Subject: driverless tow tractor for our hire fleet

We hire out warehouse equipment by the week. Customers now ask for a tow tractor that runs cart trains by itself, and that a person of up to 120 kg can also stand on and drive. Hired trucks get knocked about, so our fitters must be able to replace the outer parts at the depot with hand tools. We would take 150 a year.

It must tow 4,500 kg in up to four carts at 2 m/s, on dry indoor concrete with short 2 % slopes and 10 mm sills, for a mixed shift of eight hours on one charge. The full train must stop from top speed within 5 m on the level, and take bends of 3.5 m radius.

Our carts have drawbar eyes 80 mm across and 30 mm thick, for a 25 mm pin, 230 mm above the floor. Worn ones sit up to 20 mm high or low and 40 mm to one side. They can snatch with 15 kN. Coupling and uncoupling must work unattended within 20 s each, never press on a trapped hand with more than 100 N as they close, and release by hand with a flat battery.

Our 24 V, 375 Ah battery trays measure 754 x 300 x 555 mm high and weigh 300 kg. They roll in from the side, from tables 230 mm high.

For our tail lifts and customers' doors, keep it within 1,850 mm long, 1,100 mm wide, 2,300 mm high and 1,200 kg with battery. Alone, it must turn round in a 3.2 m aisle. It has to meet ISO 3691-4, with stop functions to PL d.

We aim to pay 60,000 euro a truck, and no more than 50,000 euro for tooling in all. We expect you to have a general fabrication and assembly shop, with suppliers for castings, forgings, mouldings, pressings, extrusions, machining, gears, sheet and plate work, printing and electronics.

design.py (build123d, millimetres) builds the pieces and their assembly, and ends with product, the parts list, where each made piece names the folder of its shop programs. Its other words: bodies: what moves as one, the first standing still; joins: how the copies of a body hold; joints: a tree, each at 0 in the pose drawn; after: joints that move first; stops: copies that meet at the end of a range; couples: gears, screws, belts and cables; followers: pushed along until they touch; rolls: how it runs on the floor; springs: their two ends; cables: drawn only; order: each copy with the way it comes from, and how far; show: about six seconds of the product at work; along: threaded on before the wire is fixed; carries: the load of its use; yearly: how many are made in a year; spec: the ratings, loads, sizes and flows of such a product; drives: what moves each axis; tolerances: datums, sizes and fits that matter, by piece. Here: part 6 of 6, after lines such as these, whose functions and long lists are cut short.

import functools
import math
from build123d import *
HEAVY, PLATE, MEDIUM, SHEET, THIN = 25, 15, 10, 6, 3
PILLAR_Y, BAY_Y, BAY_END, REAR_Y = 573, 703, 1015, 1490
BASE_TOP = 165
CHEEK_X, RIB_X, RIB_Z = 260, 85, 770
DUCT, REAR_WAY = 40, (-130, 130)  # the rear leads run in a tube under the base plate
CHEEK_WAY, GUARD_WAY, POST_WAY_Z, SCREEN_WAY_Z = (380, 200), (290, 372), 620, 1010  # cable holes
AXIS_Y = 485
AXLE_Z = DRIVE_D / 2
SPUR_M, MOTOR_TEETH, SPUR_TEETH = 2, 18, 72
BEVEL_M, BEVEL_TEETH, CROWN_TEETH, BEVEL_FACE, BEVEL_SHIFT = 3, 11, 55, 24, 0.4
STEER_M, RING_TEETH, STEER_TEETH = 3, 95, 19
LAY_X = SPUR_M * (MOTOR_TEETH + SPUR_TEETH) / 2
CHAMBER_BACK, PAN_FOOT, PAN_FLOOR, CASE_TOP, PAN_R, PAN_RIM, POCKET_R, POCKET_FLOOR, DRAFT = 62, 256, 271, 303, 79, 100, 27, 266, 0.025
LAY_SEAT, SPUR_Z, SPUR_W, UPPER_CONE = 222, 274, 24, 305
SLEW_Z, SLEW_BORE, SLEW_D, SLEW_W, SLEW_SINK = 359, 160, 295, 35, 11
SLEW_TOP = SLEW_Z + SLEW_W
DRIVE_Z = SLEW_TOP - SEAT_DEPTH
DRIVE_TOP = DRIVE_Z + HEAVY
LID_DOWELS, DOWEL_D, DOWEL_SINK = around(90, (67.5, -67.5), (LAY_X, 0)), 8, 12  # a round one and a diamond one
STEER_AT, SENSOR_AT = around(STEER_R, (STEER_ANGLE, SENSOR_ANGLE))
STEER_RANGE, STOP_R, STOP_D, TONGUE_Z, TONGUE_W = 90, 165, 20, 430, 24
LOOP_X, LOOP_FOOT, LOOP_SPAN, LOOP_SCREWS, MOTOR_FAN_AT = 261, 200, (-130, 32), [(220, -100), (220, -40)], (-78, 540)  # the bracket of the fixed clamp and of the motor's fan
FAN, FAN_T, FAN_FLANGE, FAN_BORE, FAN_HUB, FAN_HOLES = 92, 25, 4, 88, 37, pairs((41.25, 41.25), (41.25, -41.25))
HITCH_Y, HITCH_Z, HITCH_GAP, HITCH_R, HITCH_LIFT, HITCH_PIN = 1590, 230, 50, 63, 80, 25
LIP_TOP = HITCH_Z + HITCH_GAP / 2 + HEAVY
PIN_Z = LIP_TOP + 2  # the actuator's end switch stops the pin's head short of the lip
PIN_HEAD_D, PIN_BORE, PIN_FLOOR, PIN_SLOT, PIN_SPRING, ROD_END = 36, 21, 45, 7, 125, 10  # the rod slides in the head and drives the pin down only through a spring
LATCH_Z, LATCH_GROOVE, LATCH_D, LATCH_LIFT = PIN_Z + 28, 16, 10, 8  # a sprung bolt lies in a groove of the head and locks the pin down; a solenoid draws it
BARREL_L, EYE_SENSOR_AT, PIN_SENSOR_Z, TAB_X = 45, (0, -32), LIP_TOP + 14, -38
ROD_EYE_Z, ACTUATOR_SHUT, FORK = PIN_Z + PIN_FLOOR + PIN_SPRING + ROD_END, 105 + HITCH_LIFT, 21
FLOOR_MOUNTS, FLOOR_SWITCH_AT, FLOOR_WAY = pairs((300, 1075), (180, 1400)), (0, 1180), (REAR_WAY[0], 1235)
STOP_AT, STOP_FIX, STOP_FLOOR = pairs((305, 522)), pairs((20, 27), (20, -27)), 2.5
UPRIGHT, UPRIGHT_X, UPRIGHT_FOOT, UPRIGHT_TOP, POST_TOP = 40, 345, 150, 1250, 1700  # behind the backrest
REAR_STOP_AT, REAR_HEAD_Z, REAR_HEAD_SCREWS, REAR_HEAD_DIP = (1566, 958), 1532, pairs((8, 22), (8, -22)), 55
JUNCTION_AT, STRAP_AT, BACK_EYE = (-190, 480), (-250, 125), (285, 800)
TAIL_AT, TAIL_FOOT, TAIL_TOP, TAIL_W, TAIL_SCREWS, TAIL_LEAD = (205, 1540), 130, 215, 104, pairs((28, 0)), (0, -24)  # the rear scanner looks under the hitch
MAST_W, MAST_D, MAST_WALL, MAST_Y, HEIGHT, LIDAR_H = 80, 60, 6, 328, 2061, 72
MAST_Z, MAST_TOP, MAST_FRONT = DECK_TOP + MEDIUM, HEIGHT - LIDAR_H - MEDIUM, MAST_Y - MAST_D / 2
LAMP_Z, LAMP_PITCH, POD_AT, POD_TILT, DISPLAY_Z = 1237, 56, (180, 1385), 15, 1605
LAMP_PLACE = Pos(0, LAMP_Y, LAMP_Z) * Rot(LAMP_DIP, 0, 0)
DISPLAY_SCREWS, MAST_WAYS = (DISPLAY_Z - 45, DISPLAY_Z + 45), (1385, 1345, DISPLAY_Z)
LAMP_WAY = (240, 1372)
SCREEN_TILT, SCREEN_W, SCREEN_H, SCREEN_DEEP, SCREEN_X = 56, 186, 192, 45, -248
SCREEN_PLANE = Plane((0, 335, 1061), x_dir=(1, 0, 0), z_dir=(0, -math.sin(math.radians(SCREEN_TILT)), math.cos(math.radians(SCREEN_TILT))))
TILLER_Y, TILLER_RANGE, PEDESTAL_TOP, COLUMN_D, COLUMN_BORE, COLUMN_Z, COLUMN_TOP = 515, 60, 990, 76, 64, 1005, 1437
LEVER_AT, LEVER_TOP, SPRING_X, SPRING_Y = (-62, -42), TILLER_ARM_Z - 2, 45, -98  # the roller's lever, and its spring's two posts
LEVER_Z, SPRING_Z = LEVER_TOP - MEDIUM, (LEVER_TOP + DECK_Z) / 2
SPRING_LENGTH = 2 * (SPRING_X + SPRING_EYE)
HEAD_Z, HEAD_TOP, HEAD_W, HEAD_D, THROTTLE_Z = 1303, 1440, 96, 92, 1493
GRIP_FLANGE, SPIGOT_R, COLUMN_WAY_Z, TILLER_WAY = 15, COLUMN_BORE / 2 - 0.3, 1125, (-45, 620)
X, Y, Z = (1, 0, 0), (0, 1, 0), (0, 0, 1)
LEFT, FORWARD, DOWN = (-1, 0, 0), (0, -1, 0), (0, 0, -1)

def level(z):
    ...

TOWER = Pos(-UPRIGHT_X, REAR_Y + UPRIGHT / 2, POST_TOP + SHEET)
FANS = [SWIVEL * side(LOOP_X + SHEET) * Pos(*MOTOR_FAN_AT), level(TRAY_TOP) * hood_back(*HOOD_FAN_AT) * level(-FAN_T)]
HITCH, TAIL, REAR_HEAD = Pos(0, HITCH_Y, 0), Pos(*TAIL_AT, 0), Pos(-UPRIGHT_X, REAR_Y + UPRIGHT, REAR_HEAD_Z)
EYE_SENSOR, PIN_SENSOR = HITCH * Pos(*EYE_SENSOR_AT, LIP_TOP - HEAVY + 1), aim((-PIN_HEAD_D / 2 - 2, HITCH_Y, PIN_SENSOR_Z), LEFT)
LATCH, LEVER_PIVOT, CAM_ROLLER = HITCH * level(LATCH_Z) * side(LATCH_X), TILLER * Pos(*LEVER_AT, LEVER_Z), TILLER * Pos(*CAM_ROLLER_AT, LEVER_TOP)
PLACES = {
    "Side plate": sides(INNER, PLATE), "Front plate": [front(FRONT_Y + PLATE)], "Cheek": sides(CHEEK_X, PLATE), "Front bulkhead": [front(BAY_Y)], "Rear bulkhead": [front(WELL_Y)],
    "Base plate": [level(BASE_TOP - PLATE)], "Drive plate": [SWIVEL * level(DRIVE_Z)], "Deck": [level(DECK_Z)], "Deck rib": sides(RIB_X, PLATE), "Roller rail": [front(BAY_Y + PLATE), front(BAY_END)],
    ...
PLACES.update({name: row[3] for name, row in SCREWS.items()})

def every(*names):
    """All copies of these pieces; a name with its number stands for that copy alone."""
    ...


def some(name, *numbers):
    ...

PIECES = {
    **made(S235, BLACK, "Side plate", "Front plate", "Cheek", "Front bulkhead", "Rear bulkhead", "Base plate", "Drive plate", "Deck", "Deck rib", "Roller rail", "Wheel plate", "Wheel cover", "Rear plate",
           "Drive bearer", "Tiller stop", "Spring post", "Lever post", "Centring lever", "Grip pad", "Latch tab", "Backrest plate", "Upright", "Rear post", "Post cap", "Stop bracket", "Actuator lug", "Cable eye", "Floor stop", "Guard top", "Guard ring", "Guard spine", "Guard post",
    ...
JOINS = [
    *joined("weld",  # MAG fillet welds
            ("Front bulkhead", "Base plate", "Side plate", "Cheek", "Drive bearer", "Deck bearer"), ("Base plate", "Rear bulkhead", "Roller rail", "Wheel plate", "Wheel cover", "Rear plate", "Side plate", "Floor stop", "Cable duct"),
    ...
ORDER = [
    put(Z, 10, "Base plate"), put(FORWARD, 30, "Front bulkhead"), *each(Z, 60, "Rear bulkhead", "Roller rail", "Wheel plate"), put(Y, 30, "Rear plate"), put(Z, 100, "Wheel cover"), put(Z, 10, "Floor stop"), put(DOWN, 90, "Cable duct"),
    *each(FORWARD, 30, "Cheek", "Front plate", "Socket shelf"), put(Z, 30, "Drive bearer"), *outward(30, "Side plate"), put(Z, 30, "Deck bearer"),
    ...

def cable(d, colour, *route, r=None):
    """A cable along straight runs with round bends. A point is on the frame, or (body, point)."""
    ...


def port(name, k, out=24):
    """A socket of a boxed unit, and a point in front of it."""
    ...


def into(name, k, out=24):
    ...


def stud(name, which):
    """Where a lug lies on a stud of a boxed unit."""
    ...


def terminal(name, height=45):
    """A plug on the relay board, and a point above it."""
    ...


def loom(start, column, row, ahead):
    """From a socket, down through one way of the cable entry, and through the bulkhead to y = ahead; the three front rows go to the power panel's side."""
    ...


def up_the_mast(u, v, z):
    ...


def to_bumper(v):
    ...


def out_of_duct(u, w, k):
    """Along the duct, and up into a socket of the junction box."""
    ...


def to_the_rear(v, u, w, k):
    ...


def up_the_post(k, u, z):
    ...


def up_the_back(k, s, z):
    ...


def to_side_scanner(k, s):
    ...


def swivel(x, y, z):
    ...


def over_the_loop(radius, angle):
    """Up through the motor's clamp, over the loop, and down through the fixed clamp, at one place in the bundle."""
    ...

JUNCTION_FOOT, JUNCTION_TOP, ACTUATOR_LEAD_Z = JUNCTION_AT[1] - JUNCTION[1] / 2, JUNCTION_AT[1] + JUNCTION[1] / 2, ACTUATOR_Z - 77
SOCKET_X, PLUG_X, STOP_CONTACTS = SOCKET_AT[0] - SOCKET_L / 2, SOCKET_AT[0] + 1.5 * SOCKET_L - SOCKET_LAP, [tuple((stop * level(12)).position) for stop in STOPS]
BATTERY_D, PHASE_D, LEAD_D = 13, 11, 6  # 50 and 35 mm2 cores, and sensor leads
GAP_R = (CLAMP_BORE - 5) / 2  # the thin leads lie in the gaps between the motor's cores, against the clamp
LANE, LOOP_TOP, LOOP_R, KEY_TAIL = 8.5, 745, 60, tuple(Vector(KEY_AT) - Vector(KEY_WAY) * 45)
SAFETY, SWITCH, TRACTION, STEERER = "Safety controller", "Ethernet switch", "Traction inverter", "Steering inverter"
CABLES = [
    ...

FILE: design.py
    cable(5, "grey", swivel(32, 15, 714), swivel(80, 37, 714), swivel(84, 39, 520), swivel(116, 24, 520), *over_the_loop(GAP_R, 60), (215, 505, 490), (150, 610, 500), *into(TRACTION, 0, 30), r=20),
    cable(5, "yellow", swivel(24, 25, 724), swivel(68, 56, 724), swivel(68, 56, 522), swivel(88, 12, 522), *over_the_loop(GAP_R, 180), (254, 478, 462), (196, 585, 462), (160, 580, 690), (160, 600, 790),
          *loom(port(SAFETY, 9, 20), 2, 1, 604)[::-1], r=20),
    cable(LEAD_D, "violet", *loom(port(SAFETY, 0, 10), 3, 0, 605), (148, 605, 700), (148, 648, 640), *into(TRACTION, 2, 32)),
    cable(4, "black", *loom([*terminal("J9", 88), (40, 858, 996)], 1, 2, 560), (279, 545, 790), (279, 407, 660), (279, 407, MOTOR_FAN_AT[1] + FAN / 2)),
    # steering
    cable(7, "red", stud(TRACTION, "B+"), (332, 596, 570), (172, 596, 570), (172, 612, 640), stud("Main fuse", "steering in")),
    cable(7, "red", stud("Main fuse", "steering"), (125, 655, 730), *into(STEERER, 4, 35)),
    cable(7, "black", stud(TRACTION, "B-"), (240, 612, 615), (126, 612, 615), (126, 628, 745), *into(STEERER, 3, 50)),
    cable(9, "orange", *port(STEERER, 0, 40), (STEER_AT[0], AXIS_Y + STEER_AT[1], 735), (STEER_AT[0], AXIS_Y + STEER_AT[1], DRIVE_TOP + 232)),
    cable(LEAD_D, "violet", *loom(port(SAFETY, 4, 20), 2, 0, 612), (125, 612, 756), (70, 625, 756), *into(STEERER, 2, 55)),
    cable(5, "violet", *loom(port(SAFETY, 1, 20), 3, 1, 592), (134, 592, 720), (134, 592, 525), (SENSOR_AT[0], AXIS_Y + SENSOR_AT[1], 525), (SENSOR_AT[0], AXIS_Y + SENSOR_AT[1], DRIVE_TOP + 62)),
    # control supply and key
    cable(7, "red", *loom([*port("Converter", 2, 28), (245, 842, 1022)], 0, 1, 640), (200, 636, 775), stud("Main fuse", "control")),
    cable(7, "black", *loom([*port("Converter", 1, 28), (225, 842, 1013)], 1, 1, 610), (200, 600, 740), (200, 600, 640), stud(TRACTION, "B-")),
    cable(7, "black", *port("Converter", 0), (250, 870, 955), *terminal("J1", 85)[::-1]),
    cable(5, "red", *loom([KEY_TAIL, (275, 884, 925), (262, 884, 1040), (200, 832, 1040)], 2, 2, 634), (186, 630, 810), (186, 620, 770), (186, 622, 700), stud("Main fuse", "key")),
    cable(5, "black", KEY_TAIL, (265, 858, 921), *into("Converter", 3)),
    cable(5, "black", *loom([KEY_TAIL, (262, 868, 925), (255, 868, 1031), (200, 820, 1031)], 0, 0, 660), (120, 668, 790), (112, 668, 760), (60, 668, 760), *into(STEERER, 1, 55)),
    cable(5, "black", *port(STEERER, 5, 20), *into(TRACTION, 1, 60)),
    cable(LEAD_D, "black", *terminal("J3"), (-40, 862, 960), *into("Computer", 4)),
    cable(5, "black", *terminal("J4", 63), (18, 856, 971), *into(SAFETY, 15, 22)),
    cable(5, "black", *terminal("J5", 54), (90, 882, 962), (45, 878, 950), *into(SWITCH, 9)),
    cable(4, "black", *terminal("J9", 75), (100, 900, 1000), (-60, 930, 1000), tuple((FANS[1] * Pos(-FAN / 2, 20, FAN_T / 2)).position)),
    # stop circuit
    cable(LEAD_D, "yellow", *terminal("J6", 80), (12, 870, 988), *into(SAFETY, 14, 34)),
    cable(5, "yellow", *loom([*terminal("J2", 96), (20, 850, 1004)], 0, 2, 622), (200, 622, 790), (318, 610, 790), *into("Contactor", 0, 40)),
    cable(5, "yellow", *loom(port(SAFETY, 5, 20), 3, 2, 545), (STOP_AT[0][0], STOP_AT[0][1], 825), STOP_CONTACTS[0]),
    cable(5, "yellow", *loom(port(SAFETY, 7, 20), 2, 5, 640), (STOP_AT[1][0], STOP_AT[1][1], 825), STOP_CONTACTS[1]),
    cable(4, "black", *loom(port(SAFETY, 3, 20), 3, 5, 662), (-300, 664, 780), *into("Horn", 0, 40)),
    # data
    cable(LEAD_D, "violet", *port("Computer", 0, 20), (-60, 738, 975), (-5, 738, 975), *into(SAFETY, 12, 24)),
    cable(LEAD_D, "blue", *port(SWITCH, 8), (8, 850, 953), *into(SAFETY, 11, 28)),
    cable(LEAD_D, "blue", *port("Computer", 5, 30), *port(SWITCH, 5)[:1]),
    cable(LEAD_D, "blue", *port("Radio", 0, 20), (-190, 915, 918), (-83, 915, 965), (-40, 875, 965), *into(SWITCH, 0)),
    # tiller
    cable(LEAD_D, "black", *loom(port(SAFETY, 10, 20), 2, 3, TILLER_WAY[1]), (-125, TILLER_WAY[1], 755), (*TILLER_WAY, 755), (*TILLER_WAY, 960), (-25, 660, 1080),
          *[("tiller", p) for p in ((0, 600, COLUMN_WAY_Z), (0, TILLER_Y, COLUMN_WAY_Z), (0, TILLER_Y, HEAD_TOP - 40))]),
    cable(4, "grey", *loom(port(SAFETY, 2, 20), 3, 3, 632), (-120, 600, 760), (-60, 600, 760), (0, 570, RIB_Z + 6), (0, TILLER_Y + 17, RIB_Z + 6)),
    # mast
    cable(LEAD_D, "blue", *loom(port(SWITCH, 6), 0, 6, 650), *up_the_mast(8, 8, 1900), (0, MAST_Y, 1950), (0, MAST_Y, MAST_TOP + MEDIUM)),
    cable(LEAD_D, "black", *loom(port("Computer", 1, 20), 0, 3, 650), *up_the_mast(-8, 8, 1565), (-5, MAST_Y + 8, DISPLAY_Z), (0, MAST_FRONT, DISPLAY_Z)),
    cable(LEAD_D, "blue", *loom([*port(SWITCH, 7), (-32, 860, 960)], 1, 5, 650), *up_the_mast(0, 8, MAST_WAYS[1]), (0, 272, MAST_WAYS[1]), (-18, 268, 1385), (-18, 268, 1430)),
    cable(LEAD_D, "blue", *loom([*port(SWITCH, 4), (-10, 860, 985)], 1, 4, 650), *up_the_mast(-4, -4, MAST_WAYS[0]), (-4, POD_AT[0] + 48, MAST_WAYS[0])),
    cable(5, "black", *loom(port("Computer", 2, 20), 0, 4, 650), *up_the_mast(4, -4, MAST_WAYS[0]), (4, 275, MAST_WAYS[0]), (8, *LAMP_WAY), (62, *LAMP_WAY), (52, 277, 1330), (52, 280, 1290), tuple((LAMP_PLACE * Pos(49, 35, 13)).position)),
    cable(LEAD_D, "black", *loom(port("Computer", 3, 20), 0, 5, 650), *up_the_mast(-12, 0, SCREEN_WAY_Z), (-130, MAST_Y, SCREEN_WAY_Z),
          *[tuple(SCREEN_PLANE.from_local_coords((SCREEN_X, u, n))) for u, n in ((50, -45), (SCREEN_H / 2, -40), (SCREEN_H / 2, 2))]),
    # bumper
    cable(LEAD_D, "yellow", *loom(port(SAFETY, 13, 20), 2, 4, 630), *to_bumper(6), (-30, 205, 230), (-30, 168, 230)),
    cable(LEAD_D, "blue", *loom(port(SWITCH, 1), 1, 6, 660), *to_bumper(-6), (-106, 26, 285), (-38, 26, 285)),
    # rear
    cable(10, "black", *loom(port(SAFETY, 6, 4), 3, 4, 630), *to_the_rear(10, -4, -3, 9)),
    cable(LEAD_D, "blue", *loom(port(SWITCH, 2), 2, 6, 655), *to_the_rear(-8, 5, -3, 8)),
    cable(LEAD_D, "yellow", *loom([*terminal("J7", 110), (30, 880, 1018)], 3, 6, 655), *to_the_rear(0, 2, 5, 0)),
    cable(4, "yellow", *port("Floor switch", 0, 40), (FLOOR_WAY[0] - 5, FLOOR_WAY[1], BASE_TOP + 11), (FLOOR_WAY[0] - 5, FLOOR_WAY[1], REAR_WAY[1] + 5.5), *out_of_duct(-5, 5.5, 2)),
    cable(LEAD_D, "black", *to_side_scanner(1, 1)), cable(LEAD_D, "black", *to_side_scanner(4, -1)),
    cable(LEAD_D, "black", *port("Junction box", 5, 40), (TAIL_AT[0], 1530, 390), *[tuple((TAIL * Pos(*TAIL_LEAD, z)).position) for z in (280, TAIL_TOP)]),
    cable(4, "grey", *port("Junction box", 6, 85), *[tuple((EYE_SENSOR * level(BARREL_L + z)).position) for z in (44, 0)]),
    cable(4, "grey", *port("Junction box", 7, 100), *[tuple((PIN_SENSOR * level(BARREL_L + z)).position) for z in (50, 0)]),
    cable(LEAD_D, "black", *port("Junction box", 10, 22), (-130, 1552, JUNCTION_TOP + 30), (-70, 1552, ACTUATOR_LEAD_Z), (-17, 1552, ACTUATOR_LEAD_Z)),
    cable(5, "black", *port("Junction box", 3, 20), (-190, 1498, 402), (40, 1498, 402), *[tuple((LATCH * Pos(0, v, 30)).position) for v in (100, 20)]),
    *[cable(5, "yellow", *up_the_back(k, s, z), (s * BACK_EYE[0], *REAR_STOP_AT), contact) for k, s, z, contact in zip((11, 12), (1, -1), (40, 170), STOP_CONTACTS[2:])],
    cable(5, "blue", *up_the_post(13, 3.5, REAR_HEAD_Z), tuple(REAR_HEAD.position)),
    cable(5, "black", *up_the_post(14, -3.5, 1640), (-UPRIGHT_X, REAR_Y + UPRIGHT / 2, 1675), tuple(TOWER.position)),
]

REAR_WHEELS = {f"{hand} wheel": k for k, hand in ((1, "left"), (2, "right"))}

STEER_RATIO, SPUR_RATIO, BEVEL_RATIO = RING_TEETH / STEER_TEETH, SPUR_TEETH / MOTOR_TEETH, CROWN_TEETH / BEVEL_TEETH
TOP_SPEED = math.degrees(2000 / AXLE_Z)  # 2 m/s at the tyre

product = {
    "name": "Autonomous tow tractor",
    "yearly": 150,
    "pieces": PIECES,
    "bodies": {
        "frame": ["Base plate-1"],
        "swivel": every("Gear case", "Case lid", "Case cover", "Cover O-ring", "Motor O-ring", "Drain plug", "Filler plug", "Lower shim", "Upper shim", "Lid dowel", "Diamond dowel", "Shaft seal", "Wheel bearing cup", "Lower bearing cup", "Upper bearing cup", "Ring gear", "Slewing inner ring", "Traction motor",
                        "Brake body", "Traction encoder", "Encoder cap", "Stop tongue", "Cable clamp-1", *some("Clamp screw, thread lock", 1, 2), "Case cover screw", "Case lid screw", "Swivel bolt, thread lock", "Motor bolt, thread lock", "Brake screw", "Encoder screw",
                        "Tongue screw, thread lock"),
        "drive wheel": every("Wheel shaft", "Drive hub", "Drive tyre", "Crown wheel", "Crown shim", "Cone spacer", "Preload shim", "Wheel bearing cone", "Lock nut-1", "Wheel bolt, thread lock"),
        "pinion shaft": every("Bevel pinion shaft", "Spur gear", "Gear spacer", "Lower bearing cone", "Upper bearing cone"),
        "rotor": every("Traction rotor", "Motor pinion", "Motor key", "Pinion circlip", "Brake disc", "Brake key", "Encoder hub", "Encoder set screw, thread lock"),
        "steering pinion": every("Steering motor shaft", "Steering pinion", "Steering key", "Steering circlip"),
        "sensor pinion": every("Angle sensor shaft", "Sensor pinion", "Sensor key", "Sensor circlip"),
        **{name: [f"Rear hub-{k}", f"Rear tyre-{k}", f"Rear bearing outer ring-{2 * k - 1}", f"Rear bearing outer ring-{2 * k}"] for name, k in REAR_WHEELS.items()},
        "tiller": every("Tiller shaft", "Tiller column", "Tiller bearing inner ring", "Bearing spacer", "Tiller spacer", "Tiller arm", "Tiller nut", "Tiller sensor rotor", "Sensor set screw, thread lock", "Column collar", "Tiller head", "Grip pad", "Grip",
                        "Grip screw, thread lock", "Switch screw", "Tiller switch body", "Belly switch", "Horn key", "Throttle wing", "Mast grommet-5"),
        "centring lever": every("Centring lever", "Lever bush", "Cam roller", "Roller nut, thread lock", "Spring post-2"),
        "latch bolt": every("Latch bolt"),
        "hitch rod": every("Actuator rod", "Rod pin"),
        "hitch pin": every("Hitch pin"),
    },
    "joins": JOINS,
    "joints": [
        {"name": "steering", "type": "hinge", "on": "frame", "moves": "swivel", "at": [0, AXIS_Y, SLEW_Z + SLEW_W / 2], "axis": Z, "range": [-STEER_RANGE, STEER_RANGE]},  # its drive ends the range; the stops stand 3 degrees beyond
        {"name": "drive wheel", "type": "hinge", "on": "swivel", "moves": "drive wheel", "at": [0, AXIS_Y, AXLE_Z], "axis": X},
        {"name": "pinion shaft", "type": "hinge", "on": "swivel", "moves": "pinion shaft", "at": [LAY_X, AXIS_Y, SPUR_Z], "axis": Z},
        {"name": "rotor", "type": "hinge", "on": "swivel", "moves": "rotor", "at": [0, AXIS_Y, SLEW_TOP], "axis": Z},
        {"name": "steering pinion", "type": "hinge", "on": "frame", "moves": "steering pinion", "at": [STEER_AT[0], AXIS_Y + STEER_AT[1], DRIVE_Z], "axis": Z},
        {"name": "sensor pinion", "type": "hinge", "on": "frame", "moves": "sensor pinion", "at": [SENSOR_AT[0], AXIS_Y + SENSOR_AT[1], DRIVE_Z], "axis": Z},
        *[{"name": name, "type": "hinge", "on": "frame", "moves": name, "at": list(PLACES["Rear tyre"][k - 1].position), "axis": X} for name, k in REAR_WHEELS.items()],
        {"name": "tiller", "type": "hinge", "on": "frame", "moves": "tiller", "at": [0, TILLER_Y, PEDESTAL_TOP], "axis": Z, "range": [-TILLER_RANGE, TILLER_RANGE]},  # it steers by wire
        {"name": "centring lever", "type": "hinge", "on": "frame", "moves": "centring lever", "at": list(LEVER_PIVOT.position), "axis": Z, "range": [-17, 0]},
        {"name": "hitch latch", "type": "slide", "on": "frame", "moves": "latch bolt", "at": list(LATCH.position), "axis": X, "range": [0, LATCH_LIFT]},
        {"name": "hitch", "type": "slide", "on": "frame", "moves": "hitch rod", "at": [0, HITCH_Y, ROD_EYE_Z + HITCH_LIFT], "axis": Z, "range": [0, HITCH_LIFT], "after": {"hitch latch": LATCH_LIFT}},
        {"name": "hitch pin", "type": "slide", "on": "hitch rod", "moves": "hitch pin", "at": [0, HITCH_Y, LIP_TOP], "axis": Z, "range": [0, HITCH_LIFT], "after": {"hitch latch": LATCH_LIFT}},
    ],
    "stops": [
        {"joint": "tiller", "at": TILLER_RANGE, "between": ["Tiller arm-1", "Tiller stop-1"]}, {"joint": "tiller", "at": -TILLER_RANGE, "between": ["Tiller arm-1", "Tiller stop-2"]},
        *[{"joint": "hitch", "at": end, "between": ["Actuator rod-1", "Hitch actuator-1"]} for end in (0, HITCH_LIFT)],  # its end switches come first
        *[{"joint": "hitch pin", "at": end, "between": ["Hitch pin-1", "Rod pin-1"]} for end in (0, HITCH_LIFT)],
        *[{"joint": "hitch latch", "at": end, "between": ["Latch bolt-1", "Latch solenoid-1"]} for end in (0, LATCH_LIFT)],
    ],
    "followers": [{"joint": "centring lever", "between": ["Cam roller-1", "Tiller arm-1"], "toward": 1}],
    "couples": [
        {"follows": "pinion shaft", "drive": "drive wheel", "ratio": -BEVEL_RATIO, "between": ["Bevel pinion shaft-1", "Crown wheel-1"]},
        {"follows": "rotor", "drive": "pinion shaft", "ratio": -SPUR_RATIO, "between": ["Motor pinion-1", "Spur gear-1"]},
        {"follows": "steering pinion", "drive": "steering", "ratio": -STEER_RATIO, "between": ["Steering pinion-1", "Ring gear-1"]},
        {"follows": "sensor pinion", "drive": "steering", "ratio": -STEER_RATIO, "between": ["Sensor pinion-1", "Ring gear-1"]},
    ],
    "drives": [
        {"joint": "drive wheel", "by": ["Traction motor-1", "Traction rotor-1"], "rated": 150, "peak": 400, "speed": round(TOP_SPEED), "brake": True},
        {"joint": "steering", "by": ["Steering motor-1", "Steering motor shaft-1"], "rated": 200, "peak": 400, "speed": 75},
        {"joint": "hitch", "by": ["Hitch actuator-1", "Actuator rod-1"], "rated": 900, "peak": 900, "speed": 10, "brake": True},
        {"joint": "hitch latch", "by": ["Latch solenoid-1", "Latch bolt-1"], "rated": 15, "peak": 15, "speed": 100},
    ],
    "rolls": {"along": FORWARD, "wheels": [["drive wheel", "Drive tyre-1"], *[[name, f"Rear tyre-{k}"] for name, k in REAR_WHEELS.items()]], "driven_by": "drive wheel"},
    "springs": [{"copy": "Centring spring-1", "from": ["centring lever", [-SPRING_LENGTH / 2, TILLER_Y + SPRING_Y, SPRING_Z]], "to": ["frame", [SPRING_LENGTH / 2, TILLER_Y + SPRING_Y, SPRING_Z]]},
                {"copy": "Hitch spring-1", "from": ["hitch pin", [0, HITCH_Y, PIN_Z + PIN_FLOOR]], "to": ["hitch rod", [0, HITCH_Y, ROD_EYE_Z - ROD_END]]}],
    "cables": CABLES,
    "tolerances": {  # in case and lid alike, the dowel holes are reamed in the set-up that bores the pinion shaft's seat; at worst its bearings then stand 1.7 arc minutes out of line
        name: {"general": "ISO 2768-mK", "datums": [[-39, 20, z], [LAY_X, 0, seat]], "features": [{"at": [*at, z + way * DOWEL_SINK / 2], "size": "H7", "position": 0.04} for at in LID_DOWELS]}
        for name, z, way, seat in (("Gear case", CASE_TOP, -1, LAY_SEAT + 6), ("Case lid", 0, 1, 9))},
    "order": ORDER,
    "carries": [{"on": ["Floor mat-1"], "newtons": 1200}],
    "show": [
        {"move": {"hitch latch": LATCH_LIFT}, "seconds": 0.2}, {"move": {"hitch": HITCH_LIFT}, "seconds": 0.6}, {"move": {"drive wheel": -140}, "seconds": 1},
        {"move": {"hitch": 0}, "seconds": 0.6}, {"move": {"hitch latch": 0}, "seconds": 0.2},
        {"light": True, "seconds": 0.3}, {"move": {"drive wheel": 400}, "seconds": 2},
        {"move": {"steering": 70, "tiller": 45}, "seconds": 0.8}, {"move": {"steering": -70, "tiller": -45}, "seconds": 1.2}, {"move": {"steering": 0, "tiller": 0}, "seconds": 0.8},
    ],
    "spec": {
        "size": [None, HITCH_Y + HITCH_R, HEIGHT], "grams": 752000 + 300000,
        "volts": 24, "watts": 900, "run_hours": 8,  # mean draw over a shift, my estimate
        "loads": [{"on": "Hitch pin-1", "newtons": 15000, "way": Y, "at": [0, HITCH_Y, HITCH_Z]}],  # shock of the rated train of 4,500 kg, which is towed, not carried
    },
}
